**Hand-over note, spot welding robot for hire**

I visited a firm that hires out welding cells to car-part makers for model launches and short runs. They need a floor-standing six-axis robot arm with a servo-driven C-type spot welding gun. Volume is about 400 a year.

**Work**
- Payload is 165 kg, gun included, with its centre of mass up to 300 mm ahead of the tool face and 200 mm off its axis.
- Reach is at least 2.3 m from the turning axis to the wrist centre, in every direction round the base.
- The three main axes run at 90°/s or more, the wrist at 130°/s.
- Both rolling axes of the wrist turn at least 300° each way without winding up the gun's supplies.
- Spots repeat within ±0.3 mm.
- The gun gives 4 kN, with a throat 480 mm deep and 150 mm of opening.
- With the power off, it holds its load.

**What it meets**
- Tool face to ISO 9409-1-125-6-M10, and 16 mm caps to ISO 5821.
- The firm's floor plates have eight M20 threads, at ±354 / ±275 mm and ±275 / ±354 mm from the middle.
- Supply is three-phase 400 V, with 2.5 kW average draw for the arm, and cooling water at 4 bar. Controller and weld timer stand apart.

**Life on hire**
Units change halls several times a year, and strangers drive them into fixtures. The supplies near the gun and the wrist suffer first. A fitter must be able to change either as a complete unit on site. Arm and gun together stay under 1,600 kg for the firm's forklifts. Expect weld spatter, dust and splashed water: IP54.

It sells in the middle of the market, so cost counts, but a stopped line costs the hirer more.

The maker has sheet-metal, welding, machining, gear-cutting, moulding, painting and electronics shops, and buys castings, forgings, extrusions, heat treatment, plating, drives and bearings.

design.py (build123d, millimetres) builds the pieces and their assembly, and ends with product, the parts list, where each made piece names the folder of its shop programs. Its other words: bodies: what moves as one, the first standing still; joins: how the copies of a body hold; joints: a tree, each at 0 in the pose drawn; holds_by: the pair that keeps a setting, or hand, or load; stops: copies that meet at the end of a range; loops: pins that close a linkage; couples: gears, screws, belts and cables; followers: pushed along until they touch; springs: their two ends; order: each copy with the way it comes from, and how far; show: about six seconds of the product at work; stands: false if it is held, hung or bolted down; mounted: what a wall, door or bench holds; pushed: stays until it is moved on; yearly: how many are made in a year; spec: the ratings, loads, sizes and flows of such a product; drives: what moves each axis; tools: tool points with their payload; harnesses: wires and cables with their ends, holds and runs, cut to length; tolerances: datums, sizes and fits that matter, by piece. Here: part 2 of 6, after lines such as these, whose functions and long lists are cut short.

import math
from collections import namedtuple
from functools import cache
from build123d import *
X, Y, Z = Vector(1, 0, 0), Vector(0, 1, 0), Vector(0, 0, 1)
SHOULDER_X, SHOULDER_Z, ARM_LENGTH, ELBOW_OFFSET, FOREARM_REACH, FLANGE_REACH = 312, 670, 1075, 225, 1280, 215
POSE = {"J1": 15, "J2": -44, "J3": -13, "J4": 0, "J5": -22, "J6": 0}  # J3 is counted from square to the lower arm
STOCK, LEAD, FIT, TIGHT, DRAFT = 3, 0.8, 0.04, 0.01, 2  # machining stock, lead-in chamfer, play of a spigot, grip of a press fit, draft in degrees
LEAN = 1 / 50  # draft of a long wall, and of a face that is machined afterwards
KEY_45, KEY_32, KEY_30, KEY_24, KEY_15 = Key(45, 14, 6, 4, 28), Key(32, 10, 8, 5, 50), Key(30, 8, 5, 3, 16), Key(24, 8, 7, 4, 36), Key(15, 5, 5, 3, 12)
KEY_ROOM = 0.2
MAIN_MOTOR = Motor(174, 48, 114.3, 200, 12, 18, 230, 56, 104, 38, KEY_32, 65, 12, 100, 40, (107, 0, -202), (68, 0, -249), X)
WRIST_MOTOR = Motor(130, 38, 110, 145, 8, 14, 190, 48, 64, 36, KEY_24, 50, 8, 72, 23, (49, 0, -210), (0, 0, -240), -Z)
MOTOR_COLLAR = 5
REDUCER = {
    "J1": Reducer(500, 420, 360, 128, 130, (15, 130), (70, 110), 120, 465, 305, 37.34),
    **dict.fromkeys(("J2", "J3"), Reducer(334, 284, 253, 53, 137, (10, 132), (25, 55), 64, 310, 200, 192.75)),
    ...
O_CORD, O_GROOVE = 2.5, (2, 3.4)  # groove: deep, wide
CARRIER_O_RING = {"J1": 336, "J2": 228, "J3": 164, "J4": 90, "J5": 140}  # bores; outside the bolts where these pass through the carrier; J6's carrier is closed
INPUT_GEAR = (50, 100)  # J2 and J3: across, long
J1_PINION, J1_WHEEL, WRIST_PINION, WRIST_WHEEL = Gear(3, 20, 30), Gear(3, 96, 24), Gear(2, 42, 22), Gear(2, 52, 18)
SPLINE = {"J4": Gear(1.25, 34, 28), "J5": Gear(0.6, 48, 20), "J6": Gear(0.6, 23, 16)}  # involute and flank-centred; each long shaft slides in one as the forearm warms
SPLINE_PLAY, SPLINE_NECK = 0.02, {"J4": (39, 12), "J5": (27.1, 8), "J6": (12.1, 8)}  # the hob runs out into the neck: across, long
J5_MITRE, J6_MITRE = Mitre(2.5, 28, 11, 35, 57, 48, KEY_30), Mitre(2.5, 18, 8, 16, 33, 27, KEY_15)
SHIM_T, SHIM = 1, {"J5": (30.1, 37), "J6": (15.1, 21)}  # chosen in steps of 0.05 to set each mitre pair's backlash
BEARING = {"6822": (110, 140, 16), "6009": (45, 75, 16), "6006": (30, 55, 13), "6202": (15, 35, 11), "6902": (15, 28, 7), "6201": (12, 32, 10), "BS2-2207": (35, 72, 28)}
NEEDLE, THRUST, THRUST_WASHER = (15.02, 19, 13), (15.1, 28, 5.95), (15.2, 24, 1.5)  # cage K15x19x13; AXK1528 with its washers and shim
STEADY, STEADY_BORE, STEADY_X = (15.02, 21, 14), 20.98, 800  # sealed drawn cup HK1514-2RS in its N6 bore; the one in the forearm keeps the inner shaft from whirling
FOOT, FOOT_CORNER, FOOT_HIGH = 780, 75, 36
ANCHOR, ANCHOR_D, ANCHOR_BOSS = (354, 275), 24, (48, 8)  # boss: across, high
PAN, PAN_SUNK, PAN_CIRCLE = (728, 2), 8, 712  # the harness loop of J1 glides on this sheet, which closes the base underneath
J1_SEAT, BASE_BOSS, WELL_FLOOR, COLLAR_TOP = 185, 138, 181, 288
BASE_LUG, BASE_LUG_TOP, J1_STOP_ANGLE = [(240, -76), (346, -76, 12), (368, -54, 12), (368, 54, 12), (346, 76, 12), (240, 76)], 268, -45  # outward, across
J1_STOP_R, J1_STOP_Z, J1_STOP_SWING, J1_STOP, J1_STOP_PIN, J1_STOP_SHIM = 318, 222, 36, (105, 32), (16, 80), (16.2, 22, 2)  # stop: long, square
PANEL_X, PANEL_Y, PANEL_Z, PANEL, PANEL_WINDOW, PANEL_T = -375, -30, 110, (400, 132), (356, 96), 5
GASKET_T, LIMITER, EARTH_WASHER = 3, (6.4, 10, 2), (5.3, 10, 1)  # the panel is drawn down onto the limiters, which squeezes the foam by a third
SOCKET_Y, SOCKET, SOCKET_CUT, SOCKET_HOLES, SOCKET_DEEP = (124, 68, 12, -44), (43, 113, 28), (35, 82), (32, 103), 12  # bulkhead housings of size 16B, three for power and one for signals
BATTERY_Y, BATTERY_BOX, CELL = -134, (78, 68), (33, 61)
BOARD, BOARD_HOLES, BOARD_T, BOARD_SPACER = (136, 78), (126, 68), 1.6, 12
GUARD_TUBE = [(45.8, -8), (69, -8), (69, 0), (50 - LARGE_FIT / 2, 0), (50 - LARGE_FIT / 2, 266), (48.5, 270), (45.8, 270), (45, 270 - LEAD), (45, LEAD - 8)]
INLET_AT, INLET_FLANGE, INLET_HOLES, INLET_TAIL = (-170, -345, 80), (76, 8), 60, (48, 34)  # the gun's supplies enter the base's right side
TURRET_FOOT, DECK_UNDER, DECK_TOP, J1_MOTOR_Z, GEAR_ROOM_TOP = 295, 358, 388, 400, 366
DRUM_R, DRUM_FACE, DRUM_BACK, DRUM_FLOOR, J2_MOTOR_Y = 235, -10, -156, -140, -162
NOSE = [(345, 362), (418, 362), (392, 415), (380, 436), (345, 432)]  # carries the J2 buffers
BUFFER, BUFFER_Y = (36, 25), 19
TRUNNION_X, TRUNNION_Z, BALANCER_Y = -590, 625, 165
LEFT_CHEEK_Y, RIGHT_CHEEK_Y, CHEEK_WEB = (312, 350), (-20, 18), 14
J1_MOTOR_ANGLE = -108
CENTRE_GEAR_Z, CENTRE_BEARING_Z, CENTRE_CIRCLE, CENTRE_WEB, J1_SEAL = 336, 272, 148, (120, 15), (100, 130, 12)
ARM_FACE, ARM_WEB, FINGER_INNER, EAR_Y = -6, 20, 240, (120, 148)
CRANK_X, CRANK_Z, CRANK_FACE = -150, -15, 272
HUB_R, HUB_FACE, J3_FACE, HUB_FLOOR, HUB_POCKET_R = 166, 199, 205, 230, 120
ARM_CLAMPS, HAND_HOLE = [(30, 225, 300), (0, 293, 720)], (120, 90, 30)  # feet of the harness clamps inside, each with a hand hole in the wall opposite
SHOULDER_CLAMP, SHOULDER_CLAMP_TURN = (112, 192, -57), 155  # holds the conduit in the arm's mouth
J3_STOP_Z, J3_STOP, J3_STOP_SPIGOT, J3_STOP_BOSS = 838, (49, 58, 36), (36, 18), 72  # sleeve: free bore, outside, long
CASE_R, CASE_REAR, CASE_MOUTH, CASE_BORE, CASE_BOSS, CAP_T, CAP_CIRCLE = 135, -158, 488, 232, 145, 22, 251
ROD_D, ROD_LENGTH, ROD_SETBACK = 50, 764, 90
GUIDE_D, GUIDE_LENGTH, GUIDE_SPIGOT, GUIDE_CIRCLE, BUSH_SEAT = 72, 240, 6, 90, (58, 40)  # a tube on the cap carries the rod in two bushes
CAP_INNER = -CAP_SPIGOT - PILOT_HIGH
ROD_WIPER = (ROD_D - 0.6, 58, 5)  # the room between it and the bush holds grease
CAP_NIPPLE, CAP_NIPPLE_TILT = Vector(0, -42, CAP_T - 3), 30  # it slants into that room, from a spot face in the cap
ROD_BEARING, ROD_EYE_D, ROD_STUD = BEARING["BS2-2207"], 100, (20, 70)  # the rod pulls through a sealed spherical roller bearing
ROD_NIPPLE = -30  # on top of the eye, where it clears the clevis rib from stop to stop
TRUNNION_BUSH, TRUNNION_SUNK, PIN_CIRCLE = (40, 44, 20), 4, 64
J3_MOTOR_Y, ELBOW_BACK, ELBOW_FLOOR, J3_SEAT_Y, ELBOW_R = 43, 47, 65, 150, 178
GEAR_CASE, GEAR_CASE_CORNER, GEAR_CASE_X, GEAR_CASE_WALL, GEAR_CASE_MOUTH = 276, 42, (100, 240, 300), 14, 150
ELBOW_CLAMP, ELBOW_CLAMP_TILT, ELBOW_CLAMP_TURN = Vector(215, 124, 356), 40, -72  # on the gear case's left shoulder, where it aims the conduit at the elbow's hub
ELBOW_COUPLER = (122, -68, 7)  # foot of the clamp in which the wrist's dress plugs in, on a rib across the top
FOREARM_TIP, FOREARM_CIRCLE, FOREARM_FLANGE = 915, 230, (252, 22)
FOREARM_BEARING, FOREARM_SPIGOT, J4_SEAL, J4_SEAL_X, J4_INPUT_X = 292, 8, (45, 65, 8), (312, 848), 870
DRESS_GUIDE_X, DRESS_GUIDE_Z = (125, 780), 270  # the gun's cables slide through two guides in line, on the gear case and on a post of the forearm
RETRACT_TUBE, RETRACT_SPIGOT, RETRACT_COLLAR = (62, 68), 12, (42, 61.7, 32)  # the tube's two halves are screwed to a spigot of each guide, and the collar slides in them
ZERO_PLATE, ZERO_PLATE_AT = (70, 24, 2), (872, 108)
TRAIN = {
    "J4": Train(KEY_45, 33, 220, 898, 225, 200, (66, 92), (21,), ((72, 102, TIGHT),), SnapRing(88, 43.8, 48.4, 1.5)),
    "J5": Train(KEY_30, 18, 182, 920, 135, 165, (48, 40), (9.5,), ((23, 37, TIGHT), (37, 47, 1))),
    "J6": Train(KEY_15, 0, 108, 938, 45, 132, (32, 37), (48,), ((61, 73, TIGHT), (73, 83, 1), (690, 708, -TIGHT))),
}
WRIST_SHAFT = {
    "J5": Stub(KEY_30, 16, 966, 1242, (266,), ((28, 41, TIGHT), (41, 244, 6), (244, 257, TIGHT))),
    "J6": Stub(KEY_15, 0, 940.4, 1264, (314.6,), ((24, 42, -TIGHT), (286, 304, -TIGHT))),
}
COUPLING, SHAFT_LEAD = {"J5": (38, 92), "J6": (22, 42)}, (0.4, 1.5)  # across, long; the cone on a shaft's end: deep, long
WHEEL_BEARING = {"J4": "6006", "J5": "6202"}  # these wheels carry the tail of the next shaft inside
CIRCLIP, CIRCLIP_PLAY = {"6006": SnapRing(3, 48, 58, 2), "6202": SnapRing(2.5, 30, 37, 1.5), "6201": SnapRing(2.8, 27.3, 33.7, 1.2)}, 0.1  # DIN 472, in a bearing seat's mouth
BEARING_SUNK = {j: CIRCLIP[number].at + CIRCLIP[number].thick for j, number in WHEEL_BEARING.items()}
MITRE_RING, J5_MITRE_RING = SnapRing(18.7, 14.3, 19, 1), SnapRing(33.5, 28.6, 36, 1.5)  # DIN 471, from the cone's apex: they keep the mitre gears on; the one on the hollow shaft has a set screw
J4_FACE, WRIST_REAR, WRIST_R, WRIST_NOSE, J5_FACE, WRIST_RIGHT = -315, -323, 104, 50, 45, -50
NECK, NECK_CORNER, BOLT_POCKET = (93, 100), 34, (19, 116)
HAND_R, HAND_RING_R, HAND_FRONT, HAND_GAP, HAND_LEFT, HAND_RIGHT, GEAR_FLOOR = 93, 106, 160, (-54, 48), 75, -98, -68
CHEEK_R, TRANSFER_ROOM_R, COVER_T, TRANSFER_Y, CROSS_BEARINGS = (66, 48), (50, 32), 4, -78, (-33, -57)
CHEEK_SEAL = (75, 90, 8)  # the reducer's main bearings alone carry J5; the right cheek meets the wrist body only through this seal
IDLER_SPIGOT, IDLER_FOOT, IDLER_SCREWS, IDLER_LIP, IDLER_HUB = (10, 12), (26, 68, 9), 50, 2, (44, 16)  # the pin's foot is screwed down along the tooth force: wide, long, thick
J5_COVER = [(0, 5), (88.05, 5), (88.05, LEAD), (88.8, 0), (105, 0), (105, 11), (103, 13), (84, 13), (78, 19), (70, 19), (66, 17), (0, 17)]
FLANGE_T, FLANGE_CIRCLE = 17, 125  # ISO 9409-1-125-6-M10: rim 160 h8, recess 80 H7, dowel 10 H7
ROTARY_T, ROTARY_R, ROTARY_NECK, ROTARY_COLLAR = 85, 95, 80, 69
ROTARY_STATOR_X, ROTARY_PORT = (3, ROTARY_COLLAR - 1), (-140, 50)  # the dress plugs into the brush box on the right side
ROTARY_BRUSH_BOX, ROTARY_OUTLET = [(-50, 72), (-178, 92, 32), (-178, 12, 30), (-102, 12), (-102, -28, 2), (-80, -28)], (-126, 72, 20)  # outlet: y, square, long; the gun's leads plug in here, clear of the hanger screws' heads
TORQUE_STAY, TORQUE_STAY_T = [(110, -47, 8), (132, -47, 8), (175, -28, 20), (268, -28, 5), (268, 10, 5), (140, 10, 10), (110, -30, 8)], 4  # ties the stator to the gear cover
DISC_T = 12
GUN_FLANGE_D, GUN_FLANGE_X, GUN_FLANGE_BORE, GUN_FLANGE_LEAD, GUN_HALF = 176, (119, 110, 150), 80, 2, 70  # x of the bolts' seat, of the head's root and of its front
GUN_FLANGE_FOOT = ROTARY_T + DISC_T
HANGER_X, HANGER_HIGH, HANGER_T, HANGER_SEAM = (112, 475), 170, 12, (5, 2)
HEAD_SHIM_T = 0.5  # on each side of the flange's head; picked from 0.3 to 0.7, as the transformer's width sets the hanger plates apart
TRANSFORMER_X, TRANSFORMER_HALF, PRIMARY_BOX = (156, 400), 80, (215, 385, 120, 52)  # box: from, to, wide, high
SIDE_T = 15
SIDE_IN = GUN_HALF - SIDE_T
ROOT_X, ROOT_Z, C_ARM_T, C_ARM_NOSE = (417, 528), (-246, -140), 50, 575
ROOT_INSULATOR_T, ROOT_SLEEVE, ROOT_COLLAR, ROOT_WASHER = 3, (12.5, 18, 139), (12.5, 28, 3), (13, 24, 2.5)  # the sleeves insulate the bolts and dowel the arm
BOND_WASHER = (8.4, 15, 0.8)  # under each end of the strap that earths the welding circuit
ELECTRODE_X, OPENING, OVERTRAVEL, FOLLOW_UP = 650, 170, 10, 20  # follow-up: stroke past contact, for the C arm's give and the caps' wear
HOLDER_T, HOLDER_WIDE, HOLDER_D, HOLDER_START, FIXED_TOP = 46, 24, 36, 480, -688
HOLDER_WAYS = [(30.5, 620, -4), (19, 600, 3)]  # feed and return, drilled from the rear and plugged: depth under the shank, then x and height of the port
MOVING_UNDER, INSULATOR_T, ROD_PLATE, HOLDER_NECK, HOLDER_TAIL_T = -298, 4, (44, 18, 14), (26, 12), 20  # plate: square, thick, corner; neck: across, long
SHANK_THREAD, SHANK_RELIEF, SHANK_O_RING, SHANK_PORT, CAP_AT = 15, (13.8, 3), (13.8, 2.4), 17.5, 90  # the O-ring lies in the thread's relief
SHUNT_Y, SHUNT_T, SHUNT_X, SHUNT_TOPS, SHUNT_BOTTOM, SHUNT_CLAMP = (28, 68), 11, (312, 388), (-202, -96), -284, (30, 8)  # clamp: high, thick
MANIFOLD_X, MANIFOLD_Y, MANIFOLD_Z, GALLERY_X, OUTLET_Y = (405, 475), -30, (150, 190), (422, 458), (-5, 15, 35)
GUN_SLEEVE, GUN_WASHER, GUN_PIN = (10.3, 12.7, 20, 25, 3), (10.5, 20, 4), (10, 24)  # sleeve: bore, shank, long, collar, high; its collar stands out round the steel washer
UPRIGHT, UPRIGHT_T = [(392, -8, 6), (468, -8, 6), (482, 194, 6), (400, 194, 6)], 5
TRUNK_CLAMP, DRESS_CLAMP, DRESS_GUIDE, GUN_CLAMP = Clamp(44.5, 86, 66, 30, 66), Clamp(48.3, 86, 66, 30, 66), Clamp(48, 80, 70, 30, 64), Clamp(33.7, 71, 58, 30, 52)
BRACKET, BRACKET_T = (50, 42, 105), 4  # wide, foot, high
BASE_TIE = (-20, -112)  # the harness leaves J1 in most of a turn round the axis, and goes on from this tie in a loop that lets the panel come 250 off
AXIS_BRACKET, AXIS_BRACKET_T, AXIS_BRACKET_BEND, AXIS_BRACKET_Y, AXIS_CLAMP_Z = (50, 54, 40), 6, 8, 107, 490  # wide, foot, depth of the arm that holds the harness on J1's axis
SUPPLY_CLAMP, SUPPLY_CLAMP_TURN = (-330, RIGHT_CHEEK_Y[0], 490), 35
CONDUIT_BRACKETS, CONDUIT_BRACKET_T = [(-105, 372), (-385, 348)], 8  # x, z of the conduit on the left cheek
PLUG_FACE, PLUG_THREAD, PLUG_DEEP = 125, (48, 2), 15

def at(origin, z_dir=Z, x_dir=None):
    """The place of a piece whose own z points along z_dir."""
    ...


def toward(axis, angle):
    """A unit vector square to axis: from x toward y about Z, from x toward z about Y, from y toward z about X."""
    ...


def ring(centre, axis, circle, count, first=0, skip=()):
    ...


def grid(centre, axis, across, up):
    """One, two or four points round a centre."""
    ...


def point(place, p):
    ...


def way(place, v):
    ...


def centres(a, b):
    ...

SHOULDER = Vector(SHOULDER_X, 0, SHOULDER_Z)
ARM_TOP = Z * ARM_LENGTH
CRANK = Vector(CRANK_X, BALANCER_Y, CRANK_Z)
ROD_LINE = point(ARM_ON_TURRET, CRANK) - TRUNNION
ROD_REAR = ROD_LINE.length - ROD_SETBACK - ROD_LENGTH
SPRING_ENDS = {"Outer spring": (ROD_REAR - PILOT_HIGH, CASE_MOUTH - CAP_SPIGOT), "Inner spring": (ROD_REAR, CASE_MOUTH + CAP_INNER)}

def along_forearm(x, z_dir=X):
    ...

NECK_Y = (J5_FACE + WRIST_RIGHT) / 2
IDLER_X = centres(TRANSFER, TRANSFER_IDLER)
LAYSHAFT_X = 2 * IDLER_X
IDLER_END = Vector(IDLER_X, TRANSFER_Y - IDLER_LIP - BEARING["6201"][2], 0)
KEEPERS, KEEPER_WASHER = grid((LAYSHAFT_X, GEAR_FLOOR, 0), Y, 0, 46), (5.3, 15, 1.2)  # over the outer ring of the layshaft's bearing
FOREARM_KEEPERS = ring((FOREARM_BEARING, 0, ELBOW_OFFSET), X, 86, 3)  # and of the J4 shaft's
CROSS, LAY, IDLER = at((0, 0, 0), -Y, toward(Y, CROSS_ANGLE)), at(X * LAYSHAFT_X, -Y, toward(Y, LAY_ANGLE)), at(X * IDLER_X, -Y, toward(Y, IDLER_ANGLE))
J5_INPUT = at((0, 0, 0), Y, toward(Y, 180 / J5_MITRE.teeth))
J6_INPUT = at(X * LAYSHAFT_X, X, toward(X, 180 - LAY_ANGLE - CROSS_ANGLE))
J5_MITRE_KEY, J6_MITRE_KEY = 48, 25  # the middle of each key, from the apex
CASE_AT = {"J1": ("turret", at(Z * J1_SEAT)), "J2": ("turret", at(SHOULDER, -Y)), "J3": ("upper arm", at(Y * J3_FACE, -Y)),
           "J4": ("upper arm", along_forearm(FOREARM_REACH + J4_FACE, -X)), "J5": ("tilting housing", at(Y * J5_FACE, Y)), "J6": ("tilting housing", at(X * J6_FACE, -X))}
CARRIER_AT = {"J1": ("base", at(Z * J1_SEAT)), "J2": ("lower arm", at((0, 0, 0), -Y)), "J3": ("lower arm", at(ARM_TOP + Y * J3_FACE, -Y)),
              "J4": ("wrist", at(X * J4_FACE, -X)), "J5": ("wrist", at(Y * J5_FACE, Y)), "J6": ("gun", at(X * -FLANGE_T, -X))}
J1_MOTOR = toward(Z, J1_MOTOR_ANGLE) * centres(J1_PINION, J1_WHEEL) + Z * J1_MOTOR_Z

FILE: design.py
MOTOR_AT = {"J1": ("turret", at(J1_MOTOR, -Z, -Y)), "J2": ("turret", at(SHOULDER + Y * J2_MOTOR_Y, Y, -X)), "J3": ("upper arm", at(Y * J3_MOTOR_Y, Y, -X)),
            **{j: ("upper arm", at(Vector(GEAR_CASE_X[0], 0, ELBOW_OFFSET) + toward(X, t.where) * centres(WRIST_PINION, WRIST_WHEEL), X, -Z)) for j, t in TRAIN.items()}}
MOTOR = {j: WRIST_MOTOR if j in TRAIN else MAIN_MOTOR for j in POSE}
ROTOR_AT = {**{j: MOTOR_AT[j][1] for j in ("J2", "J3")}, "J1": at(J1_MOTOR, -Z, -toward(Z, J1_MOTOR_ANGLE)),
            **{j: at(MOTOR_AT[j][1].position, X, -toward(X, t.where)) for j, t in TRAIN.items()}}
PINION_LENGTH = {"J1": 62, "J2": INPUT_GEAR[1], "J3": INPUT_GEAR[1], **{j: t.wheel + 20 - GEAR_CASE_X[0] - MOTOR_COLLAR for j, t in TRAIN.items()}}
END_WASHER = {"J1": (13.5, 44, 4), "J4": (9, 34, 3), "J5": (9, 34, 3), "J6": (9, 34, 3)}
CENTRE = at((0, 0, 0), Z, toward(Z, J1_MOTOR_ANGLE + 180 / J1_WHEEL.teeth))
MAIN_AXES, WRIST_AXES = ("J1", "J2", "J3"), tuple(TRAIN)

PANEL_IN, PANEL_OUT = PANEL_X - LIMITER[2], PANEL_X - LIMITER[2] - PANEL_T
PANEL_SCREWS = [p for apart in (PANEL[0] - 20, sum(SOCKET_Y[1:3]) - 2 * PANEL_Y) for p in grid((PANEL_OUT, PANEL_Y, PANEL_Z), X, apart, PANEL[1] - 18)]
BATTERY, EARTH_STUD = Vector(PANEL_OUT, BATTERY_Y, PANEL_Z), Vector(PANEL_IN, sum(SOCKET_Y[:2]) / 2, PANEL_Z - 38)
BASE_EARTH = Vector(-165, 60, BASE_BOSS)  # on a machined face, which is left bare
ANCHORS = [p for a, b in (ANCHOR, ANCHOR[::-1]) for p in grid(Z * (FOOT_HIGH + ANCHOR_BOSS[1]), Z, 2 * a, 2 * b)]
J1_STOP_AT = at(toward(Z, J1_STOP_ANGLE) * J1_STOP_R + Z * J1_STOP_Z, toward(Z, J1_STOP_ANGLE), Z)
COUPLING_END = {j: t.start + SPLINE[j].width + SPLINE_NECK[j][1] for j, t in WRIST_SHAFT.items()}
WRIST_BEARINGS = (COUPLING_END["J5"] - FOREARM_REACH, -J5_MITRE.back - BEARING["6006"][2])
BOARD_POSTS = grid((PANEL_IN, BATTERY_Y, PANEL_Z), X, *BOARD_HOLES)
NOSE_FACE = Vector(NOSE[2][0] - NOSE[1][0], 0, NOSE[2][1] - NOSE[1][1])
BUFFERS = [at(Vector(NOSE[1][0], BUFFER_Y, NOSE[1][1]) + NOSE_FACE * 0.65, Y.cross(NOSE_FACE).normalized(), Y), at((NOSE[0][0], BUFFER_Y, 412), -X)]
TRUNNION_PINS = [at((TRUNNION_X, LEFT_CHEEK_Y[1] - TRUNNION_SUNK, TRUNNION_Z), Y), at((TRUNNION_X, RIGHT_CHEEK_Y[0] + TRUNNION_SUNK, TRUNNION_Z), -Y)]
BRACKETS = [("base", "Base", at((*BASE_TIE, BASE_BOSS), -Z, -Y)),
            ("turret", "Turret", at((88, -178, DECK_TOP), Z, toward(Z, 202))), ("upper arm", "Elbow housing", at((135, -GEAR_CASE / 2, 185), -Y, toward(Y, -45)))]
CASE_TOP = at(Z * (ELBOW_OFFSET + GEAR_CASE / 2), (Z - Y * LEAN).normalized())
ELBOW_CLAMP_AT, COUPLER_CLAMP_AT = at(ELBOW_CLAMP, toward(X, 90 - ELBOW_CLAMP_TILT)) * Rot(0, 0, ELBOW_CLAMP_TURN), CASE_TOP * Pos(ELBOW_COUPLER)
ELBOW_PAD, FOREARM_PAD = (at((x, -GEAR_CASE / 2, DRESS_GUIDE_Z), -Y) for x in DRESS_GUIDE_X)
RETRACTOR = at(point(ELBOW_PAD, (DRESS_GUIDE.long / 2 + RETRACT_SPIGOT, 0, DRESS_GUIDE.high / 2)), X)
RETRACT_LENGTH = DRESS_GUIDE_X[1] - DRESS_GUIDE_X[0] - DRESS_GUIDE.long
RETRACT_FITTED = RETRACT_LENGTH - 2 * RETRACT_SPIGOT - RETRACT_COLLAR[2]
SHOULDER_PAD = at(SHOULDER_CLAMP, X, toward(X, SHOULDER_CLAMP_TURN))
AXIS_BRACKET_AT, INLET = at((TRUNK_CLAMP.high / 2, AXIS_BRACKET_Y, DECK_TOP)), at(INLET_AT, -Y)
ZERO_PAD = at((*ZERO_PLATE_AT, ELBOW_OFFSET), Y)
HANGER_OUT, HEAD_HALF = GUN_HALF + HANGER_T, GUN_HALF - HEAD_SHIM_T
DRESS_CLAMPS = [*[("turret", f"Conduit bracket-{k}", at((x, LEFT_CHEEK_Y[1] + CONDUIT_BRACKET_T, z), Y)) for k, (x, z) in enumerate(CONDUIT_BRACKETS, 1)],
                ("lower arm", "Lower arm", SHOULDER_PAD), ("upper arm", "Elbow housing", COUPLER_CLAMP_AT)]
DRESS_GUIDES = [("Elbow housing", ELBOW_PAD), ("Forearm", FOREARM_PAD * Rot(0, 0, 180))]
ELECTRODES = [("electrode", at((ELECTRODE_X, 0, MOVING_UNDER), -Z)), ("gun", at((ELECTRODE_X, 0, FIXED_TOP)))]
MOVING_TOP = MOVING_UNDER + HOLDER_T
SHUNT_MID = sum(SHUNT_Y) / 2
ROTARY_SOCKET = Vector(ROTARY_STATOR_X[0], *ROTARY_PORT)
GUN_SOCKET = Vector(ROTARY_COLLAR + ROTARY_OUTLET[2], ROTARY_OUTLET[0], 0)
GUN_BOLTS = ring(X * GUN_FLANGE_X[0], X, FLANGE_CIRCLE, 6, 30)
HOLDER_BOLTS = grid((ELECTRODE_X, 0, MOVING_UNDER + HOLDER_NECK[1]), Z, 26, 26)
SHUNT_BAR_TOP = MOVING_TOP - HOLDER_TAIL_T
SHUNT_ENDS = [Vector(x, SHUNT_MID, top - SHUNT_CLAMP[0] / 2) for x, top in zip(SHUNT_X, SHUNT_TOPS)]
HOLDER_Z = FIXED_TOP - HOLDER_T / 2
ROOT_BOLTS, ROOT_HALF = grid((472.5, 0, -194), Y, 66, 66), SIDE_IN - ROOT_INSULATOR_T
ROOT_GRIP = GUN_HALF + ROOT_COLLAR[2] + ROOT_WASHER[2]
GUN_PINS = [  # outer piece, inner piece, the pin's middle, way out; pairs are reamed together, the bought cylinder takes one pin a side
    (f"{outer}-{k}", inner.format(k), p, Y * s) for k, s in ((1, 1), (2, -1)) for outer, inner, x, y, z, apart in (
        ("Hanger plate", "Gun flange", 130, GUN_HALF, 0, 106), ("Hanger plate", "Side plate-{}", 442, GUN_HALF, 0, 72), ("Side plate", "Gun cylinder", 528, SIDE_IN, -62, 0))
    for p in grid((x, y * s, z), Y, 0, apart)]
WATER_DEPTHS = (35.5, 19)  # feed and return in the moving holder, under its face
WATER_PORTS = [  # piece, mouth, way out
    *[("Water manifold", Vector(x, y, MANIFOLD_Z[1]), Z) for y in OUTLET_Y for x in GALLERY_X], *[("Transformer", Vector(185, y, TRANSFORMER_HALF), Z) for y in (20, 45)]]
HOLDER_PORTS = [  # body, piece, mouth, the way its hose leaves
    *[("gun", "Fixed holder", Vector(x, -HOLDER_WIDE / 2, HOLDER_Z + up), toward(Y, 205)) for _, x, up in HOLDER_WAYS],
    *[("electrode", "Moving holder", Vector(ELECTRODE_X, -ROD_PLATE[0] / 2, MOVING_UNDER + d), -X) for d in WATER_DEPTHS]]
HOLDER_PLUGS = [Vector(HOLDER_START, 0, FIXED_TOP - deep) for deep, _, _ in HOLDER_WAYS]
WATER_MAINS = [Vector(x, MANIFOLD_Y, sum(MANIFOLD_Z) / 2) for x in GALLERY_X]
HOSE_CLIPS = [at((x, -C_ARM_T / 2, z), -Y, toward(Y, a)) for x, z, a in ((150, -368, 205), (52, -560, 270), (400, -724, 0))]
GREASE_INLETS = [  # body, piece, mouth, way out, depth of the passage; taper threads, which need a spot face only where they slant
    ("turret", "Turret", toward(Z, 55) * 180 + Z * DECK_TOP, Z, 26), ("turret", "Turret", SHOULDER + Vector(0, J2_MOTOR_Y, -112), -Y, 25),
    ("upper arm", "Elbow housing", Vector(-129, ELBOW_BACK, 0), -Y, 21), ("upper arm", "Elbow housing", Vector(200, -GEAR_CASE / 2, 140), -Y, 18),
    ("upper arm", "Forearm", Vector(879, 0, ELBOW_OFFSET + 105), Z, 24), ("wrist", "Wrist body", Vector(-16, NECK_Y, -NECK[1] / 2), -Z, 15),
    ("balancer rod", "Rod end", Z * ROD_LINE.length + toward(X, ROD_NIPPLE) * ROD_EYE_D / 2, toward(X, ROD_NIPPLE), 16), ("balancer", "Balancer cap", Z * CASE_MOUTH + CAP_NIPPLE, toward(X, 90 + CAP_NIPPLE_TILT), 25),
    *[("turret", f"Trunnion pin-{k}", point(place, Z * 8), way(place, Z), 56) for k, place in enumerate(TRUNNION_PINS, 1)]]
GREASE_OUTLETS = [
    ("turret", "Turret", toward(Z, 200) * 180 + Z * DECK_TOP, Z, 26), ("lower arm", "Lower arm", Y * ARM_WEB + toward(Y, -55) * 48, Y, 20),
    ("lower arm", "Lower arm", ARM_TOP + Y * (HUB_FLOOR - STOCK), Y, 22),
    ("upper arm", "Elbow housing", Vector(0, ELBOW_BACK, -129), -Y, 21), ("upper arm", "Elbow housing", Vector(200, GEAR_CASE / 2, ELBOW_OFFSET), Y, 18),
    ("upper arm", "Forearm", Vector(879, 0, ELBOW_OFFSET - 105), -Z, 24), ("wrist", "Wrist body", Vector(-16, NECK_Y, NECK[1] / 2), Z, 15),
    *[("tilting housing", "J5 cover", p, Y, 18) for p in ring(Y * (J5_FACE + REDUCER["J5"].ear[1] + J5_COVER[-1][1]), Y, 84, 3, 50)],
    *[("tilting housing", "Tilting housing", X * 125 + toward(X, a) * HAND_R, toward(X, a), 66) for a in (25, -25)],
    *[("tilting housing", "Tilting housing", Vector(92.7, -83, s * 51.3), toward(Y, s * 80), 19) for s in (1, -1)]]
DRUM_PORTS = [("turret", "Turret", SHOULDER + Y * -50 + toward(Y, -10) * (DRUM_R - 1), toward(Y, -10), 22)]  # opens the dry room round the J2 seal
PORT_SPOTS = {"Balancer cap": {"spot": 18, "sunk": 9}}  # with room for a socket wrench
DRAINS = ring(Z * WELL_FLOOR, Z, 470, 4, 45)
GAUGE_HOLES = [  # body, piece, mouth, way out; a pair for each axis
    ("base", "Base", Vector(-276, 0, 270), -X), ("turret", "Turret", Vector(-281, 0, 310), -X),
    ("turret", "Turret", SHOULDER + Y * -26 + toward(Y, -20) * DRUM_R, toward(Y, -20)), ("lower arm", "Lower arm", Y * 8 + toward(Y, -20) * DRUM_R, toward(Y, -20)),
    ("lower arm", "Lower arm", ARM_TOP + Vector(-HUB_R, 212, 0), -X), ("upper arm", "Elbow housing", Vector(1 - ELBOW_R, 134, 0), -X),
    ("upper arm", "Forearm", Vector(902, -105, ELBOW_OFFSET), -Y), ("wrist", "Wrist body", Vector(-310, -WRIST_R, 0), -Y),
    ("wrist", "Wrist body", Vector(0, NECK_Y, NECK[1] / 2), Z), ("tilting housing", "Tilting housing", Vector(0, 60, HAND_RING_R), Z),
    ("tilting housing", "Tilting housing", Vector(148, 0, HAND_R), Z), ("gun", "Tool flange", Vector(-FLANGE_T / 2, 0, 80), Z)]

PLACES = {  # piece: (body, place in the body's frame) for each copy
    "Base": [("base", Pos())], "Turret": [("turret", Pos())], "Lower arm": [("lower arm", Pos())], "Elbow housing": [("upper arm", Pos())],
    "Forearm": [("upper arm", along_forearm(0))], "Wrist body": [("wrist", Pos())], "Tilting housing": [("tilting housing", Pos())],
    **{f"{j} reducer {part}": [CASE_AT[j]] for j in POSE for part in ("case", "seal")},
    **{f"{j} reducer carrier": [CARRIER_AT[j]] for j in POSE},
    **{f"{j} O-ring": [(CASE_AT[j][0], CASE_AT[j][1] * Pos(Z * REDUCER[j].o_ring))] for j in POSE},
    **{f"{j} carrier O-ring": [(CARRIER_AT[j][0], CARRIER_AT[j][1] * Pos(Z * O_GROOVE[0] / 2))] for j in CARRIER_O_RING},
    **{f"{size} motor {part}": [MOTOR_AT[j] for j in axes] for size, axes in (("Main", MAIN_AXES), ("Wrist", WRIST_AXES)) for part in ("stator", "brake", "encoder")},
    **{f"{size} motor rotor": [(f"{j} rotor", ROTOR_AT[j]) for j in axes] for size, axes in (("Main", MAIN_AXES), ("Wrist", WRIST_AXES))},
    "Flange O-ring": [(body, place * Pos(Z * -O_GROOVE[0] / 2)) for body, place in MOTOR_AT.values()],
    # base and J1
    "Base pan": [("base", at(Z * PAN_SUNK, -Z))],
    "Guard tube": [("base", at(Z * BASE_BOSS))],
    "Guard tube liner": [("base", at(Z * (BASE_BOSS + end(z for _, z in GUARD_TUBE)), out)) for end, out in ((max, Z), (min, -Z))],
    "Guard tube O-ring": [("base", at(Z * (BASE_BOSS + O_GROOVE[0] / 2)))],
    "Guard tube seal": [("turret", at(Z * (J1_MOTOR_Z - J1_SEAL[2])))],
    "J1 reducer input": [("centre gear", CENTRE * Pos(Z * CENTRE_BEARING_Z))],
    "Centre gear": [("centre gear", CENTRE * Pos(Z * CENTRE_GEAR_Z))],
    "Centre bearing inner": [("centre gear", at(Z * z)) for z in (CENTRE_BEARING_Z, GEAR_ROOM_TOP)],
    "Centre bearing outer": [("base", at(Z * CENTRE_BEARING_Z)), ("turret", at(Z * GEAR_ROOM_TOP))],
    **{f"{j} {'pinion' if j in END_WASHER else 'reducer input'}": [(f"{j} rotor", ROTOR_AT[j] * Pos(Z * MOTOR_COLLAR))] for j in POSE},
    **{f"{size} end washer": [(f"{j} rotor", ROTOR_AT[j] * Pos(Z * (MOTOR_COLLAR + PINION_LENGTH[j]))) for j in axes] for size, axes in (("Large", ["J1"]), ("Small", WRIST_AXES))},
    "Panel gasket": [("base", at((PANEL_X - GASKET_T, PANEL_Y, PANEL_Z), X))],
    "Gasket limiter": [("base", at(p + X * PANEL_T, X)) for p in PANEL_SCREWS],
    "Earth washer": [("base", at(EARTH_STUD, X)), ("base", at(BASE_EARTH, -Z))],
    "J1 stop": [("J1 stop", J1_STOP_AT * Rot(0, 0, J1_STOP_SWING))],
    "J1 stop pin": [("base", J1_STOP_AT * Pos(Z * (4 - J1_STOP_PIN[1] / 2)))],
    "J1 stop shim": [("base", J1_STOP_AT * Pos(Z * z)) for z in (-J1_STOP[1] / 2 - J1_STOP_SHIM[2] - KEY_ROOM, J1_STOP[1] / 2 + KEY_ROOM)],
    "Connector panel": [("base", at((PANEL_OUT, PANEL_Y, PANEL_Z), X))],
    "Power socket": [("base", at((PANEL_OUT, y, PANEL_Z), -X)) for y in SOCKET_Y[:-1]],
    "Signal socket": [("base", at((PANEL_OUT, SOCKET_Y[-1], PANEL_Z), -X))],
    "Battery box": [("base", at(BATTERY, -X))],
    "Battery lid": [("base", at(BATTERY - X * BATTERY_BOX[1], -X))],
    "Backup cell": [("base", at(p, -X)) for p in grid(BATTERY - X * (BATTERY_BOX[1] - CELL[1]), X, CELL[0] + 3, CELL[0] + 3)],
    "Board spacer": [("base", at(p, X)) for p in BOARD_POSTS],
    "Encoder board": [("base", at((PANEL_IN + BOARD_SPACER, BATTERY_Y, PANEL_Z), X))],
    # shoulder and balancer
    "J2 buffer": [("turret", place) for place in BUFFERS],
    **{name: [("lower arm", at((0, HUB_FACE, J3_STOP_Z), -Y))] for name in ("J3 stop pin", "J3 stop buffer")},
    "Balancer case": [("balancer", Pos())],
    "Balancer plug": [("balancer", at(Z * (CASE_REAR + 2)))],
    "Balancer cap": [("balancer", at(Z * CASE_MOUTH))],
    "Guide tube": [("balancer", at(Z * (CASE_MOUTH + CAP_INNER)))],
    "Guide bush": [("balancer", at(Z * (CASE_MOUTH + CAP_INNER + z), inward)) for z, inward in ((GUIDE_SPIGOT, -Z), (-GUIDE_LENGTH, Z))],

    "Rod wiper": [("balancer", at(Z * (CASE_MOUTH + CAP_T - ROD_WIPER[2])))],
    **{name: [("balancer", at(Z * rear))] for name, (rear, _) in SPRING_ENDS.items()},
    "Trunnion bush": [("balancer", at(X * s * CASE_BOSS, X * -s)) for s in (1, -1)],
    "Trunnion pin": [("turret", place) for place in TRUNNION_PINS],
    "Balancer rod": [("balancer rod", at(Z * ROD_REAR))],
    "Spring seat": [("balancer rod", at(Z * ROD_REAR))],
    **{name: [("balancer rod", at(Z * ROD_LINE.length - X * ROD_BEARING[2] / 2, X, Z))] for name in ("Rod end", "Rod end bearing outer")},
    "Rod end stud, thread lock": [("balancer rod", at(Z * (ROD_REAR + ROD_LENGTH + ROD_STUD[1] / 2)))],
    "Rod end bearing inner": [("lower arm", at(CRANK - Y * ROD_BEARING[2] / 2, Y))],
    "Crank pin": [("lower arm", at((CRANK_X, CRANK_FACE, CRANK_Z), Y))],
    # nested shafts
    **{f"{j} shaft": [(f"{j} shaft", along_forearm(t.start))] for j, t in TRAIN.items()},
    **{f"{j} wheel": [(f"{j} shaft", along_forearm(t.wheel))] for j, t in TRAIN.items()},
    "J4 snap ring": [("J4 shaft", along_forearm(TRAIN["J4"].start + TRAIN["J4"].ring.at))],
    **{f"{j} wrist shaft": [(f"{j} shaft", along_forearm(t.start))] for j, t in WRIST_SHAFT.items()},
    **{f"{j} coupling": [(f"{j} shaft", along_forearm(end - COUPLING[j][1]))] for j, end in COUPLING_END.items()},
    "Wheel set screw, thread lock": [(f"{j} shaft", at((t.start + t.keys[0], t.key.shaft / 2 - t.key.sunk + t.key.height + 6, ELBOW_OFFSET), Y)) for j, t in TRAIN.items()],
    **{f"{j} key": [(f"{j} shaft", along_forearm(t.start + z)) for t in (TRAIN[j], WRIST_SHAFT.get(j)) if t for z in t.keys] + more for j, more in (
        ("J4", []), ("J5", [("J5 input", J5_INPUT * Pos(Z * J5_MITRE_KEY))]),
        ("J6", [(body, place * Pos(Z * J6_MITRE_KEY)) for body, place in (("cross shaft", CROSS), ("layshaft", LAY), ("J6 input", J6_INPUT))]))},
    **{f"Forearm bearing {part}": [(body, along_forearm(FOREARM_BEARING))] for part, body in (("inner", "J4 shaft"), ("outer", "upper arm"))},
    "J4 shaft seal": [("upper arm", along_forearm(x)) for x in J4_SEAL_X],
    "J4 reducer input": [("J4 shaft", along_forearm(J4_INPUT_X))],
    "Forearm O-ring": [("upper arm", along_forearm(GEAR_CASE_X[2] - O_GROOVE[0] / 2))],
    "Zero plate": [("upper arm", ZERO_PAD)],
    # wrist
    "Wrist bearing inner": [("J5 shaft", along_forearm(FOREARM_REACH + x)) for x in WRIST_BEARINGS],
    "Wrist bearing outer": [("wrist", at(X * x, X)) for x in WRIST_BEARINGS],
    **{f"Tail bearing {part}": [(body, along_forearm(TRAIN["J5"].wheel + BEARING_SUNK["J5"]))] for part, body in (("inner", "J6 shaft"), ("outer", "J5 shaft"))},
    **{f"Outboard bearing {part}": [(body, along_forearm(TRAIN["J6"].start))] for part, body in (("inner", "J6 shaft"), ("outer", "upper arm"))},
    "Outboard cap": [("upper arm", along_forearm(GEAR_CASE_X[0] + 1))],
    **{f"Middle bearing {part}": [(body, along_forearm(TRAIN["J4"].wheel + BEARING_SUNK["J4"]))] for part, body in (("inner", "J5 shaft"), ("outer", "J4 shaft"))},
    **{f"{j} wheel circlip": [(f"{j} shaft", along_forearm(TRAIN[j].wheel + CIRCLIP[number].at))] for j, number in WHEEL_BEARING.items()},
    "Steady bearing": [("J5 shaft", along_forearm(x)) for x in (STEADY_X, WRIST_SHAFT["J5"].start)],
    "Thrust washer": [("J6 shaft", along_forearm(COUPLING_END["J6"]))],
    "Thrust bearing": [("J5 shaft", along_forearm(WRIST_SHAFT["J5"].end))],
    "Needle bearing": [("J5 shaft", along_forearm(WRIST_SHAFT["J5"].end - NEEDLE[2] - KEY_ROOM))],
    "J5 mitre gear": [("J5 shaft", along_forearm(FOREARM_REACH, -X)), ("J5 input", J5_INPUT)],
    "J5 snap ring": [("J5 input", J5_INPUT * Pos(Z * J5_MITRE_RING.at))],
    "J6 mitre gear": [("J6 shaft", along_forearm(FOREARM_REACH, -X)), ("cross shaft", CROSS), ("layshaft", LAY), ("J6 input", J6_INPUT)],
    "J5 reducer input": [("J5 input", J5_INPUT)],
    "J6 reducer input": [("J6 input", J6_INPUT)],
    "Wrist cap": [("wrist", at(X * WRIST_NOSE, -X))],
    "Cross shaft housing": [("wrist", at(Y * WRIST_RIGHT, -Y))],
    "Transfer shaft": [("cross shaft", CROSS), ("layshaft", LAY)],
    "Transfer bearing inner": [(body, place * Pos(Z * -y)) for body, place in (("cross shaft", CROSS), ("layshaft", LAY)) for y in CROSS_BEARINGS],
    "Transfer bearing outer": [(body, place * Pos(Z * -y)) for body, place in (("wrist", CROSS), ("tilting housing", LAY)) for y in CROSS_BEARINGS],
    "Bearing spacer": [(body, place * Pos(Z * (BEARING["6202"][2] - CROSS_BEARINGS[0]))) for body, place in (("wrist", CROSS), ("tilting housing", LAY))],
    "Inner spacer": [("layshaft", LAY * Pos(Z * (BEARING["6202"][2] - CROSS_BEARINGS[0])))],
    "Cheek seal": [("tilting housing", at(Y * (GEAR_FLOOR + CHEEK_SEAL[2]), -Y))],
    "Idler pin": [("tilting housing", at((IDLER_X, GEAR_FLOOR, 0), -Y))],
    "Idler gear": [("idler", IDLER * Pos(Z * -TRANSFER_Y))],
    **{f"Idler bearing {part}": [(body, IDLER * Pos(Z * (IDLER_LIP - TRANSFER_Y)))] for part, body in (("inner", "tilting housing"), ("outer", "idler"))},
    "Idler circlip": [("idler", at(IDLER_END, -Y))],
    "Keeper washer": [*[("tilting housing", at(p, -Y)) for p in (IDLER_END, *KEEPERS)], *[("upper arm", at(p, -X)) for p in FOREARM_KEEPERS]],
    "Gear cover": [("tilting housing", at(Y * HAND_RIGHT, -Y))],
    "J5 cover": [("tilting housing", at(Y * (J5_FACE + REDUCER["J5"].ear[1]), Y))],
    "J5 cover O-ring": [("tilting housing", at(Y * (J5_FACE + REDUCER["J5"].case[1] + O_GROOVE[0] / 2), Y))],
    "Tool flange": [("gun", at((0, 0, 0), X))],
    # gun
    "Rotary joint rotor": [("gun", Pos())],
    "Rotary joint stator": [("tilting housing", Pos(X * FLANGE_REACH))],
    "Torque stay": [("tilting housing", at(Y * (HAND_RIGHT - COVER_T), -Y))],
    "Insulating disc": [("gun", at(X * ROTARY_T, X))],
    "Gun flange": [("gun", at((0, 0, 0), X))],
    "Gun bolt sleeve": [("gun", at(p, X)) for p in GUN_BOLTS],
    "Gun bolt washer": [("gun", at(p + X * GUN_SLEEVE[4], X)) for p in GUN_BOLTS],
    "Gun pin": [("gun", at(p - out * GUN_PIN[1] / 2, out)) for _, _, p, out in GUN_PINS],
    "Hanger plate": [("gun", at(Y * s * GUN_HALF, Y * s)) for s in (1, -1)],
    "Head shim": [("gun", at(Y * s * HEAD_HALF, Y * s)) for s in (1, -1)],
    "Side plate": [("gun", at(Y * y, -Y)) for y in (GUN_HALF, -SIDE_IN)],
    "C arm": [("gun", at(Y * C_ARM_T / 2, -Y))],
    "Manifold upright": [("gun", at(Y * (HANGER_OUT + UPRIGHT_T), -Y))],
    **{name: [("gun", Pos())] for name in ("Transformer", "Transformer terminal box", "Root block", "Fixed conductor", "Moving conductor", "Shunt", "Water manifold",
                                           "Gun cylinder", "Gun cylinder cover", "Gun cylinder brake", "Gun cylinder encoder", "Gun cylinder terminal box")},
    **{name: [("electrode", Pos())] for name in ("Gun cylinder rod", "Moving holder", "Shunt bar")},
    "Shunt clamp": [(body, at(p + inward * SHUNT_T, inward)) for body, p, inward in zip(("gun", "electrode"), SHUNT_ENDS, (X, -X))],
    "Holder insulator": [("electrode", at((ELECTRODE_X, 0, MOVING_TOP)))],
    "Holder bolt sleeve": [("electrode", at(p, -Z)) for p in HOLDER_BOLTS],
    "Fixed holder": [("gun", at((HOLDER_START, 0, HOLDER_Z), X, Z))],
    "Root insulator": [("gun", at(Y * y, -Y)) for y in (SIDE_IN, -ROOT_HALF)],
    "Root shim": [("gun", at(Y * ROOT_HALF, -Y))],
    "Bond washer": [("gun", at((396, -ROOT_HALF, -98), -Y)), ("gun", at((255, -50, -TRANSFORMER_HALF), -Z))],
    "Root sleeve": [("gun", at(p - Y * ROOT_SLEEVE[2] / 2, Y)) for p in ROOT_BOLTS],
    "Root collar": [("gun", at(p + out * GUN_HALF, out)) for out in (Y, -Y) for p in ROOT_BOLTS],
    "Root washer": [("gun", at(p + out * (GUN_HALF + ROOT_COLLAR[2]), out)) for out in (Y, -Y) for p in ROOT_BOLTS],
    "Root nut": [("gun", at(p - Y * ROOT_GRIP, -Y)) for p in ROOT_BOLTS],
    "Shank O-ring": [(body, place * Pos(Z * -SHANK_RELIEF[1] / 2)) for body, place in ELECTRODES],
    "Electrode shank": ELECTRODES,
    "Water tube": ELECTRODES,
    "Electrode cap": [(body, place * Pos(Z * CAP_AT)) for body, place in ELECTRODES],
    "Hose fitting": [("gun", at(p, out)) for _, p, out in WATER_PORTS],
    "Swivel fitting": [(body, at(p, -Y, hose_way)) for body, _, p, hose_way in HOLDER_PORTS],
    "Holder plug": [("gun", at(p, -X)) for p in HOLDER_PLUGS],
    "Main hose fitting": [("gun", at(p, -Y)) for p in WATER_MAINS],
    "Hose clip": [("gun", place) for place in HOSE_CLIPS],
    # harness fittings and plugs
    "Cable bracket": [(body, place) for body, _, place in BRACKETS],
    "Conduit bracket": [("turret", at((x, LEFT_CHEEK_Y[1] + CONDUIT_BRACKET_T, z), -Y)) for x, z in CONDUIT_BRACKETS],
    "Dress clamp": [(body, place) for body, _, place in DRESS_CLAMPS],
    **{name: [(body, at(point(place, Z * DRESS_CLAMP.high / 2), -X))] for name, (body, _, place) in zip(("Angled dress coupler", "Dress coupler"), DRESS_CLAMPS[1::2])},
    "Dress inlet": [("base", INLET)],
    "Axis bracket": [("turret", AXIS_BRACKET_AT)],
    "Axis clamp": [("turret", at((TRUNK_CLAMP.high / 2, 0, AXIS_CLAMP_Z), -X, Z))],
    "Supply clamp": [("turret", at(SUPPLY_CLAMP, -Y, toward(Y, SUPPLY_CLAMP_TURN)))],
    "Dress plug": [("upper arm", at(point(COUPLER_CLAMP_AT, Z * DRESS_CLAMP.high / 2), -X)), ("tilting housing", at(ROTARY_SOCKET + X * (FLANGE_REACH + PLUG_FACE), -X)),
                   ("gun", at(GUN_SOCKET - X * PLUG_FACE, X))],
    "Dress guide": [("upper arm", place) for _, place in DRESS_GUIDES],
    "Retract collar": [("retractor", RETRACTOR)],
    "Retract spring": [("upper arm", RETRACTOR * Pos(Z * RETRACT_COLLAR[2]))],
    "Retract tube": [("upper arm", RETRACTOR * Pos(Z * (z - RETRACT_SPIGOT)) * Rot(a, 0, 0)) for z, a in ((0, 0), (RETRACT_LENGTH, 180))],
    "Gun clamp": [("gun", at((275, -HANGER_OUT, 0), -Y))],
    "Arm clamp": [("lower arm", at(p, -Y, Z)) for p in ARM_CLAMPS],
    "Elbow clamp": [("upper arm", ELBOW_CLAMP_AT)],
    **{name: [(body, at(p, out)) for body, _, p, out, _ in ports] for name, ports in (("Grease nipple", GREASE_INLETS), ("Grease plug", GREASE_OUTLETS), ("Drum plug", DRUM_PORTS))},
}
PLACES |= {f"{j} shim": [*[(body, place * Pos(Z * (gear.back - SHIM_T))) for body, place in PLACES[f"{j} mitre gear"] if body != "J6 shaft"],
                         (f"{j} shaft", along_forearm(TRAIN[j].start + TRAIN[j].seats[0][1] - SHIM_T))] for j, gear in (("J5", J5_MITRE), ("J6", J6_MITRE))}
PLACES["Mitre snap ring"] = [(body, place * Pos(Z * MITRE_RING.at)) for body, place in PLACES["J6 mitre gear"]]
PLACES["Wheel set screw, thread lock"] += [(body, place * at((KEY_30.shaft / 2 - KEY_30.sunk + KEY_30.height + 6, 0, J5_MITRE_KEY), X)) for body, place in PLACES["J5 mitre gear"][:1]]

# ================================================================ screws, dowels, holes and machined seats
# Screws: where the heads bear, in the body's frame. through: (copy, thickness[, hole]) from the head down; into: the tapped copy;
# sunk: height of the counterbore over the head's face; wall: thickness of the tapped piece where the thread runs through it.
Screws = namedtuple("Screws", "body size length heads out through into sunk wall", defaults=(0, 0))
Dowel = namedtuple("Dowel", "body middle out radial lower upper sunk length", defaults=(0, 20))
Drilling = namedtuple("Drilling", "mouth out d depth tap pitch thread ream spot sunk", defaults=(0, 0, 0, False, 0, 0))
Seat = namedtuple("Seat", "name floor out d rise lead island", defaults=(0, 0))
DOWEL_D = 10


def case_bolts(j, size, length, count, into, first=0, over=(), sunk=0):
    """Bolts through a reducer's flange into the housing on its spigot's side."""
    (body, place), r = CASE_AT[j], REDUCER[j]
    z, out = (r.ear[0], -Z) if r.o_ring > r.ear[1] else (r.ear[1] + sum(t for _, t in over), Z)
    return [Screws(body, size, length, [point(place, p) for p in ring(Z * z, Z, r.case_circle, count, first)], way(place, out), [*over, (f"{j} reducer case", r.ear[1] - r.ear[0])], into, sunk)]


def screws_on(body, place, size, length, heads, through, into, **more):
    """Screws given in the coordinates of the piece that they hold down."""
    return Screws(body, size, length, [point(place, p) for p in heads], way(place, Z), through, into, **more)


def motor_copy(j, part):
    return f"Wrist motor {part}-{WRIST_AXES.index(j) + 1}" if j in TRAIN else f"Main motor {part}-{MAIN_AXES.index(j) + 1}"


def motor_screws(j, length, into, wall=0):
    m = MOTOR[j]
    return screws_on(*MOTOR_AT[j], m.screw, length, ring(Z * -m.flange, Z, m.circle, 4, 45), [(motor_copy(j, "stator"), m.flange)], into, wall=wall)._replace(out=way(MOTOR_AT[j][1], -Z))


def end_screw(j, length):
    top = MOTOR_COLLAR + PINION_LENGTH[j] + END_WASHER.get(j, (0, 0, 0))[2]
    return [screws_on(f"{j} rotor", ROTOR_AT[j], MOTOR[j].end_screw, length, [Z * top], [], None)]


*STAY_SCREWS, COVER_NOSE_SCREW = (X * LAYSHAFT_X + toward(Y, a) * (CHEEK_R[1] - 8) for a in (-70, 0, 70))
COVER_SCREWS = [*[toward(Y, a) * (CHEEK_R[0] - 8) for a in (80, 130, 180, 230, 280)], COVER_NOSE_SCREW, *grid(X * 66, Y, 0, 96)]
STAY_FACE = HAND_RIGHT - COVER_T - TORQUE_STAY_T
# Thread lock goes on the short screws that turn or shake; it also seals the holes that run through into grease.
SCREWS = {
    "J1 carrier bolt": [Screws("base", 16, 140, ring(Z * (J1_SEAT + 112), Z, REDUCER["J1"].carrier_circle, 18, 10), Z, [("J1 reducer carrier", 112)], "Base", 18)],
    "J1 case bolt": [Screws("turret", 16, 100, ring(Z * (TURRET_FOOT + 73), Z, REDUCER["J1"].case_circle, 36, 0, (0, 1, 17, 18, 19, *range(22, 29), *range(31, 36))), Z, [("Turret", 73)], "J1 reducer case", 21, 40)],
    "J2 case bolt": [Screws("turret", 12, 100, ring(SHOULDER + Y * -138, Y, REDUCER["J2"].case_circle, 24, 7.5), -Y, [("Turret", 83)], "J2 reducer case", 19, 30)],
    "J2 carrier bolt": [Screws("lower arm", 16, 140, ring(Y * -119, Y, REDUCER["J2"].carrier_circle, 18), -Y, [("J2 reducer carrier", 119)], "Lower arm", 18)],
    "J3 case bolt": case_bolts("J3", 12, 55, 24, "Elbow housing", 7.5),
    "J3 carrier bolt": [Screws("lower arm", 12, 45, ring(ARM_TOP + Y * HUB_FLOOR, Y, REDUCER["J3"].carrier_circle, 24), Y, [("Lower arm", HUB_FLOOR - J3_FACE)], "J3 reducer carrier")],
    "J4 case bolt": case_bolts("J4", 8, 45, 16, "Forearm", 11.25),
    "J4 carrier bolt": [Screws("wrist", 10, 45, ring(X * (J4_FACE + 30), X, REDUCER["J4"].carrier_circle, 14, 0, (2, 12)), X, [("Wrist body", 30)], "J4 reducer carrier", 1)],
    "J5 case bolt": case_bolts("J5", 8, 55, 16, "Tilting housing", 11.25, [("J5 cover", 6)], 8),
    "J5 carrier bolt": [Screws("wrist", 10, 70, ring(Y * (J5_FACE + 57), Y, REDUCER["J5"].carrier_circle, 16, 0, (15, 0, 1, 7, 8, 9)), Y, [("J5 reducer carrier", 57)], "Wrist body", 13)],
    "J6 case bolt": case_bolts("J6", 6, 30, 16, "Tilting housing", 11.25),
    "J6 carrier bolt, thread lock": [Screws("gun", 8, 20, ring(X * -9, X, REDUCER["J6"].carrier_circle, 12, 15), X, [("Tool flange", FLANGE_T - 9)], "J6 reducer carrier", 9)],
    "Main motor screw, thread lock": [motor_screws("J1", 35, "Turret"), motor_screws("J2", 35, "Turret", 22), motor_screws("J3", 35, "Elbow housing", 22)],
    "Wrist motor screw, thread lock": [motor_screws(j, 30, "Elbow housing", 18) for j in WRIST_AXES],
    **{f"{j} end screw, thread lock": end_screw(j, length) for j, length in (("J1", 25), ("J2", 60), ("J3", 60), ("J4", 90), ("J5", 55), ("J6", 20))},
    "Centre gear screw, thread lock": [screws_on("centre gear", CENTRE, 8, 25, ring(Z * (CENTRE_GEAR_Z + CENTRE_WEB[1]), Z, CENTRE_CIRCLE, 6), [("Centre gear", CENTRE_WEB[1])], "J1 reducer input", wall=10)],
    "Guard tube screw, thread lock": [Screws("base", 6, 20, ring(Z * (BASE_BOSS - 8), Z, 120, 4, 45), -Z, [("Guard tube", 8)], "Base")],
    "Pan screw, thread lock": [Screws("base", 5, 12, [p for first in (-15, 15) for p in ring(Z * (PAN_SUNK - PAN[1]), Z, PAN_CIRCLE, 4, first)], -Z, [("Base pan", PAN[1])], "Base")],
    "Panel screw": [Screws("base", 6, 16, PANEL_SCREWS, -X, [("Connector panel", PANEL_T), (None, LIMITER[2])], "Base")],
    "Socket screw": [*[Screws("base", 4, 10, grid((PANEL_OUT - 6, y, PANEL_Z), X, *SOCKET_HOLES), -X, [(name, 6)], "Connector panel", wall=PANEL_T)
                       for name, y in zip(("Power socket-1", "Power socket-2", "Power socket-3", "Signal socket"), SOCKET_Y)],
                     Screws("base", 4, 10, grid(BATTERY - X * 6, X, BATTERY_BOX[0] + 14, 40), -X, [("Battery box", 6)], "Connector panel", wall=PANEL_T)],
    "Lid screw": [Screws("base", 4, 12, [BATTERY - X * (BATTERY_BOX[1] + 4)], -X, [("Battery lid", 4)], "Battery box")],
    "Spacer screw": [Screws("base", 3, 10, [p - X * PANEL_T for p in BOARD_POSTS], -X, [("Connector panel", PANEL_T)], None)],
    "Board screw": [Screws("base", 3, 6, [p + X * (BOARD_SPACER + BOARD_T) for p in BOARD_POSTS], X, [("Encoder board", BOARD_T, 3.2)], None)],
    "Earth screw": [screws_on("base", place, 5, 10, [Z * EARTH_WASHER[2]], [(None, EARTH_WASHER[2])], into, wall=wall)
                    for (_, place), into, wall in zip(PLACES["Earth washer"], ("Connector panel", "Base"), (PANEL_T, 0))],
    "Bracket screw, thread lock": [screws_on(body, place, 6, 12, grid((26, 0, BRACKET_T), Z, 0, 26), [(f"Cable bracket-{k}", BRACKET_T)], into) for k, (body, into, place) in enumerate(BRACKETS, 1)],
    "Conduit bracket screw, thread lock": [Screws("turret", 8, 20, grid((x, LEFT_CHEEK_Y[1] + CONDUIT_BRACKET_T, z + 110), Y, 56, 0), Y, [(f"Conduit bracket-{k}", CONDUIT_BRACKET_T)], "Turret", wall=CHEEK_WEB)
                              for k, (x, z) in enumerate(CONDUIT_BRACKETS, 1)],
    "Dress clamp screw": [screws_on(body, place, 6, 65, grid(Z * 57.5, Z, 0, DRESS_CLAMP.screws), [(f"Dress clamp-{k}", 57.5)], into, sunk=8.5, wall=wall)
                          for k, ((body, into, place), wall) in enumerate(zip(DRESS_CLAMPS, (CONDUIT_BRACKET_T, CONDUIT_BRACKET_T, 0, 0)), 1)],
    "Dress guide screw": [screws_on("upper arm", place, 6, 60, grid(Z * 52, Z, 0, DRESS_GUIDE.screws), [(f"Dress guide-{k}", 52)], into, sunk=18) for k, (into, place) in enumerate(DRESS_GUIDES, 1)],
    "Retract tube screw": [screws_on(body, place * at(Z * z, toward(Z, 120), Z), 4, 10, [Z * RETRACT_TUBE[1] / 2], [(f"Retract tube-{k}", 3)], f"Dress guide-{n}", wall=7)
                           for k, (body, place) in enumerate(PLACES["Retract tube"], 1) for z, n in ((RETRACT_SPIGOT / 2, k), (RETRACT_LENGTH - RETRACT_SPIGOT / 2, 3 - k))],
    "Gun clamp screw": [screws_on(*PLACES["Gun clamp"][0], 6, 60, grid(Z * 49, Z, 0, GUN_CLAMP.screws), [("Gun clamp", 49)], "Hanger plate-2", sunk=9, wall=HANGER_T)],

    "Supply clamp screw": [screws_on(*PLACES["Supply clamp"][0], 6, 60, grid(Z * 49, Z, 0, GUN_CLAMP.screws), [("Supply clamp", 49)], "Turret", sunk=9, wall=CHEEK_WEB)],
    "Axis clamp screw": [screws_on(*PLACES["Axis clamp"][0], 6, 65, grid(Z * 56, Z, 0, TRUNK_CLAMP.screws), [("Axis clamp", 56)], "Axis bracket", sunk=10, wall=AXIS_BRACKET_T)],
    "Axis bracket screw, thread lock": [screws_on("turret", AXIS_BRACKET_AT, 8, 16, grid((41, 0, AXIS_BRACKET_T), Z, 0, 26), [("Axis bracket", AXIS_BRACKET_T)], "Turret")],
    "Inlet screw": [screws_on("base", INLET, 6, 20, grid(Z * INLET_FLANGE[1], Z, INLET_HOLES, INLET_HOLES), [("Dress inlet", INLET_FLANGE[1])], "Base")],
    "Elbow clamp screw": [screws_on(*PLACES["Elbow clamp"][0], 6, 65, grid(Z * 56, Z, 0, TRUNK_CLAMP.screws), [("Elbow clamp", 56)], "Elbow housing", sunk=10)],
    "Arm clamp screw": [screws_on(body, place, 6, 65, grid(Z * 56, Z, 0, TRUNK_CLAMP.screws), [(f"Arm clamp-{k}", 56)], "Lower arm", sunk=10) for k, (body, place) in enumerate(PLACES["Arm clamp"], 1)],
    "Trunnion screw, thread lock": [screws_on("turret", place, 8, 20, ring(Z * 8, Z, PIN_CIRCLE, 4, 45), [(f"Trunnion pin-{k}", 8)], "Turret") for k, place in enumerate(TRUNNION_PINS, 1)],
    "Crank pin screw, thread lock": [screws_on(*PLACES["Crank pin"][0], 6, 20, ring(Z * 8, Z, PIN_CIRCLE, 4, 45), [("Crank pin", 8)], "Lower arm")],
    "Balancer cap bolt": [Screws("balancer", 10, 40, ring(Z * (CASE_MOUTH + CAP_T), Z, CAP_CIRCLE, 12, 15), Z, [("Balancer cap", CAP_T)], "Balancer case")],
    "Guide tube screw, thread lock": [Screws("balancer", 8, 60, ring(Z * (CASE_MOUTH + CAP_T), Z, GUIDE_CIRCLE, 4, 45), Z, [("Balancer cap", CAP_T - CAP_INNER)], "Guide tube")],
    "Spring seat bolt, thread lock": [Screws("balancer rod", 20, 55, [Z * (ROD_REAR - 20)], -Z, [(None, 20)], "Balancer rod")],
    "J3 stop bolt": [screws_on(*PLACES["J3 stop pin"][0], 16, 60, [Z * 19], [(None, 19 + J3_STOP_SPIGOT[1])], "Lower arm", wall=23)],
    "Forearm bolt": [Screws("upper arm", 10, 40, ring((GEAR_CASE_X[2] + FOREARM_FLANGE[1], 0, ELBOW_OFFSET), X, FOREARM_CIRCLE, 16, 11.25), X, [("Forearm", FOREARM_FLANGE[1])], "Elbow housing")],
    "Zero plate screw, thread lock": [screws_on("upper arm", ZERO_PAD, 4, 10, grid(Z * ZERO_PLATE[2], Z, 40, 0), [("Zero plate", ZERO_PLATE[2])], "Forearm")],
    "Cross housing screw, thread lock": [Screws("wrist", 5, 25, ring(Y * (WRIST_RIGHT - 16.5), Y, 61, 6, 0, (0, 3)), -Y, [("Cross shaft housing", 16.5)], "Wrist body", 5.5)],
    "Bearing keeper screw, thread lock": [Screws(body, 5, 12, [p + out * KEEPER_WASHER[2] for p in spots], out, [(None, KEEPER_WASHER[2] + gap)], into) for body, spots, out, gap, into in (
        ("tilting housing", KEEPERS, -Y, 0, "Tilting housing"), ("upper arm", FOREARM_KEEPERS, -X, 0, "Forearm"), ("tilting housing", [IDLER_END], -Y, KEY_ROOM, "Idler pin"))],
    "Idler screw, thread lock": [screws_on(*PLACES["Idler pin"][0], 6, 16, grid(Z * 3.5, Z, 0, IDLER_SCREWS), [("Idler pin", 3.5)], "Tilting housing", sunk=IDLER_FOOT[2] - 3.5, wall=HAND_GAP[0] - GEAR_FLOOR)],
    "Gear cover screw, thread lock": [Screws("tilting housing", 5, 12, [p + Y * (HAND_RIGHT - COVER_T) for p in COVER_SCREWS], -Y, [("Gear cover", COVER_T)], "Tilting housing")],
    "Stay root screw, thread lock": [Screws("tilting housing", 5, 16, [p + Y * STAY_FACE for p in STAY_SCREWS], -Y, [("Torque stay", TORQUE_STAY_T), ("Gear cover", COVER_T)], "Tilting housing")],
    "Stay screw, thread lock": [Screws("tilting housing", 6, 12, grid((244, STAY_FACE, -9), Y, 24, 0), -Y, [("Torque stay", TORQUE_STAY_T)], "Rotary joint stator")],
    "Gun bolt, thread lock": [Screws("gun", 10, 140, [p + X * (GUN_SLEEVE[4] + GUN_WASHER[2]) for p in GUN_BOLTS], X,
                                     [(None, GUN_FLANGE_X[0] + GUN_SLEEVE[4] + GUN_WASHER[2] - GUN_FLANGE_FOOT), ("Insulating disc", DISC_T), ("Rotary joint rotor", ROTARY_T)], "Tool flange", wall=FLANGE_T)],
    "Hanger screw, thread lock": [Screws("gun", 10, 25, [Vector(x, s * HANGER_OUT, z) for x, z in spots], Y * s, [(f"Hanger plate-{k}", HANGER_T), *shim], into, wall=wall)
                     for k, s in ((1, 1), (2, -1)) for into, wall, shim, spots in (
                         ("Gun flange", 0, [(f"Head shim-{k}", HEAD_SHIM_T)], [(130, z) for z in (-72, -10, 10, 72)]), ("Transformer", 0, [], [(x, z) for x in (190, 360) for z in (-58, 58)]),
                         (f"Side plate-{k}", SIDE_T, [], [(x, z) for x in (428, 456) for z in ((-58,) if s > 0 else (-58, 58))]))],
    "Upright screw, thread lock": [Screws("gun", 10, 30, grid((442, HANGER_OUT + UPRIGHT_T, 58), Y, 28, 0), Y, [("Manifold upright", UPRIGHT_T), ("Hanger plate", HANGER_T)], "Side plate", wall=SIDE_T)],
    "Manifold screw, thread lock": [Screws("gun", 8, 20, [Vector(x, HANGER_OUT + UPRIGHT_T, sum(MANIFOLD_Z) / 2) for x in GALLERY_X], Y, [("Manifold upright", UPRIGHT_T)], "Water manifold")],
    "Cylinder screw, thread lock": [Screws("gun", 10, 30, grid((528, s * GUN_HALF, -62), Y, 40, 96), Y * s, [(f"Side plate-{k}", SIDE_T)], "Gun cylinder") for k, s in ((1, 1), (2, -1))],
    "Root bolt": [Screws("gun", 12, 170, [p + Y * ROOT_GRIP for p in ROOT_BOLTS], Y, [], None)],
    "Bond screw": [screws_on("gun", place, 8, 16, [Z * BOND_WASHER[2]], [(None, BOND_WASHER[2])], into) for (_, place), into in zip(PLACES["Bond washer"], ("Fixed conductor", "Transformer"))],
    "Conductor screw": [Screws("gun", 8, 45, grid((362, -38, -110), Z, 26, 0), -Z, [("Fixed conductor", 30)], "Transformer"),
                        Screws("gun", 8, 45, grid((338, SHUNT_MID, -110), Z, 18, 0), -Z, [("Moving conductor", 30)], "Transformer")],
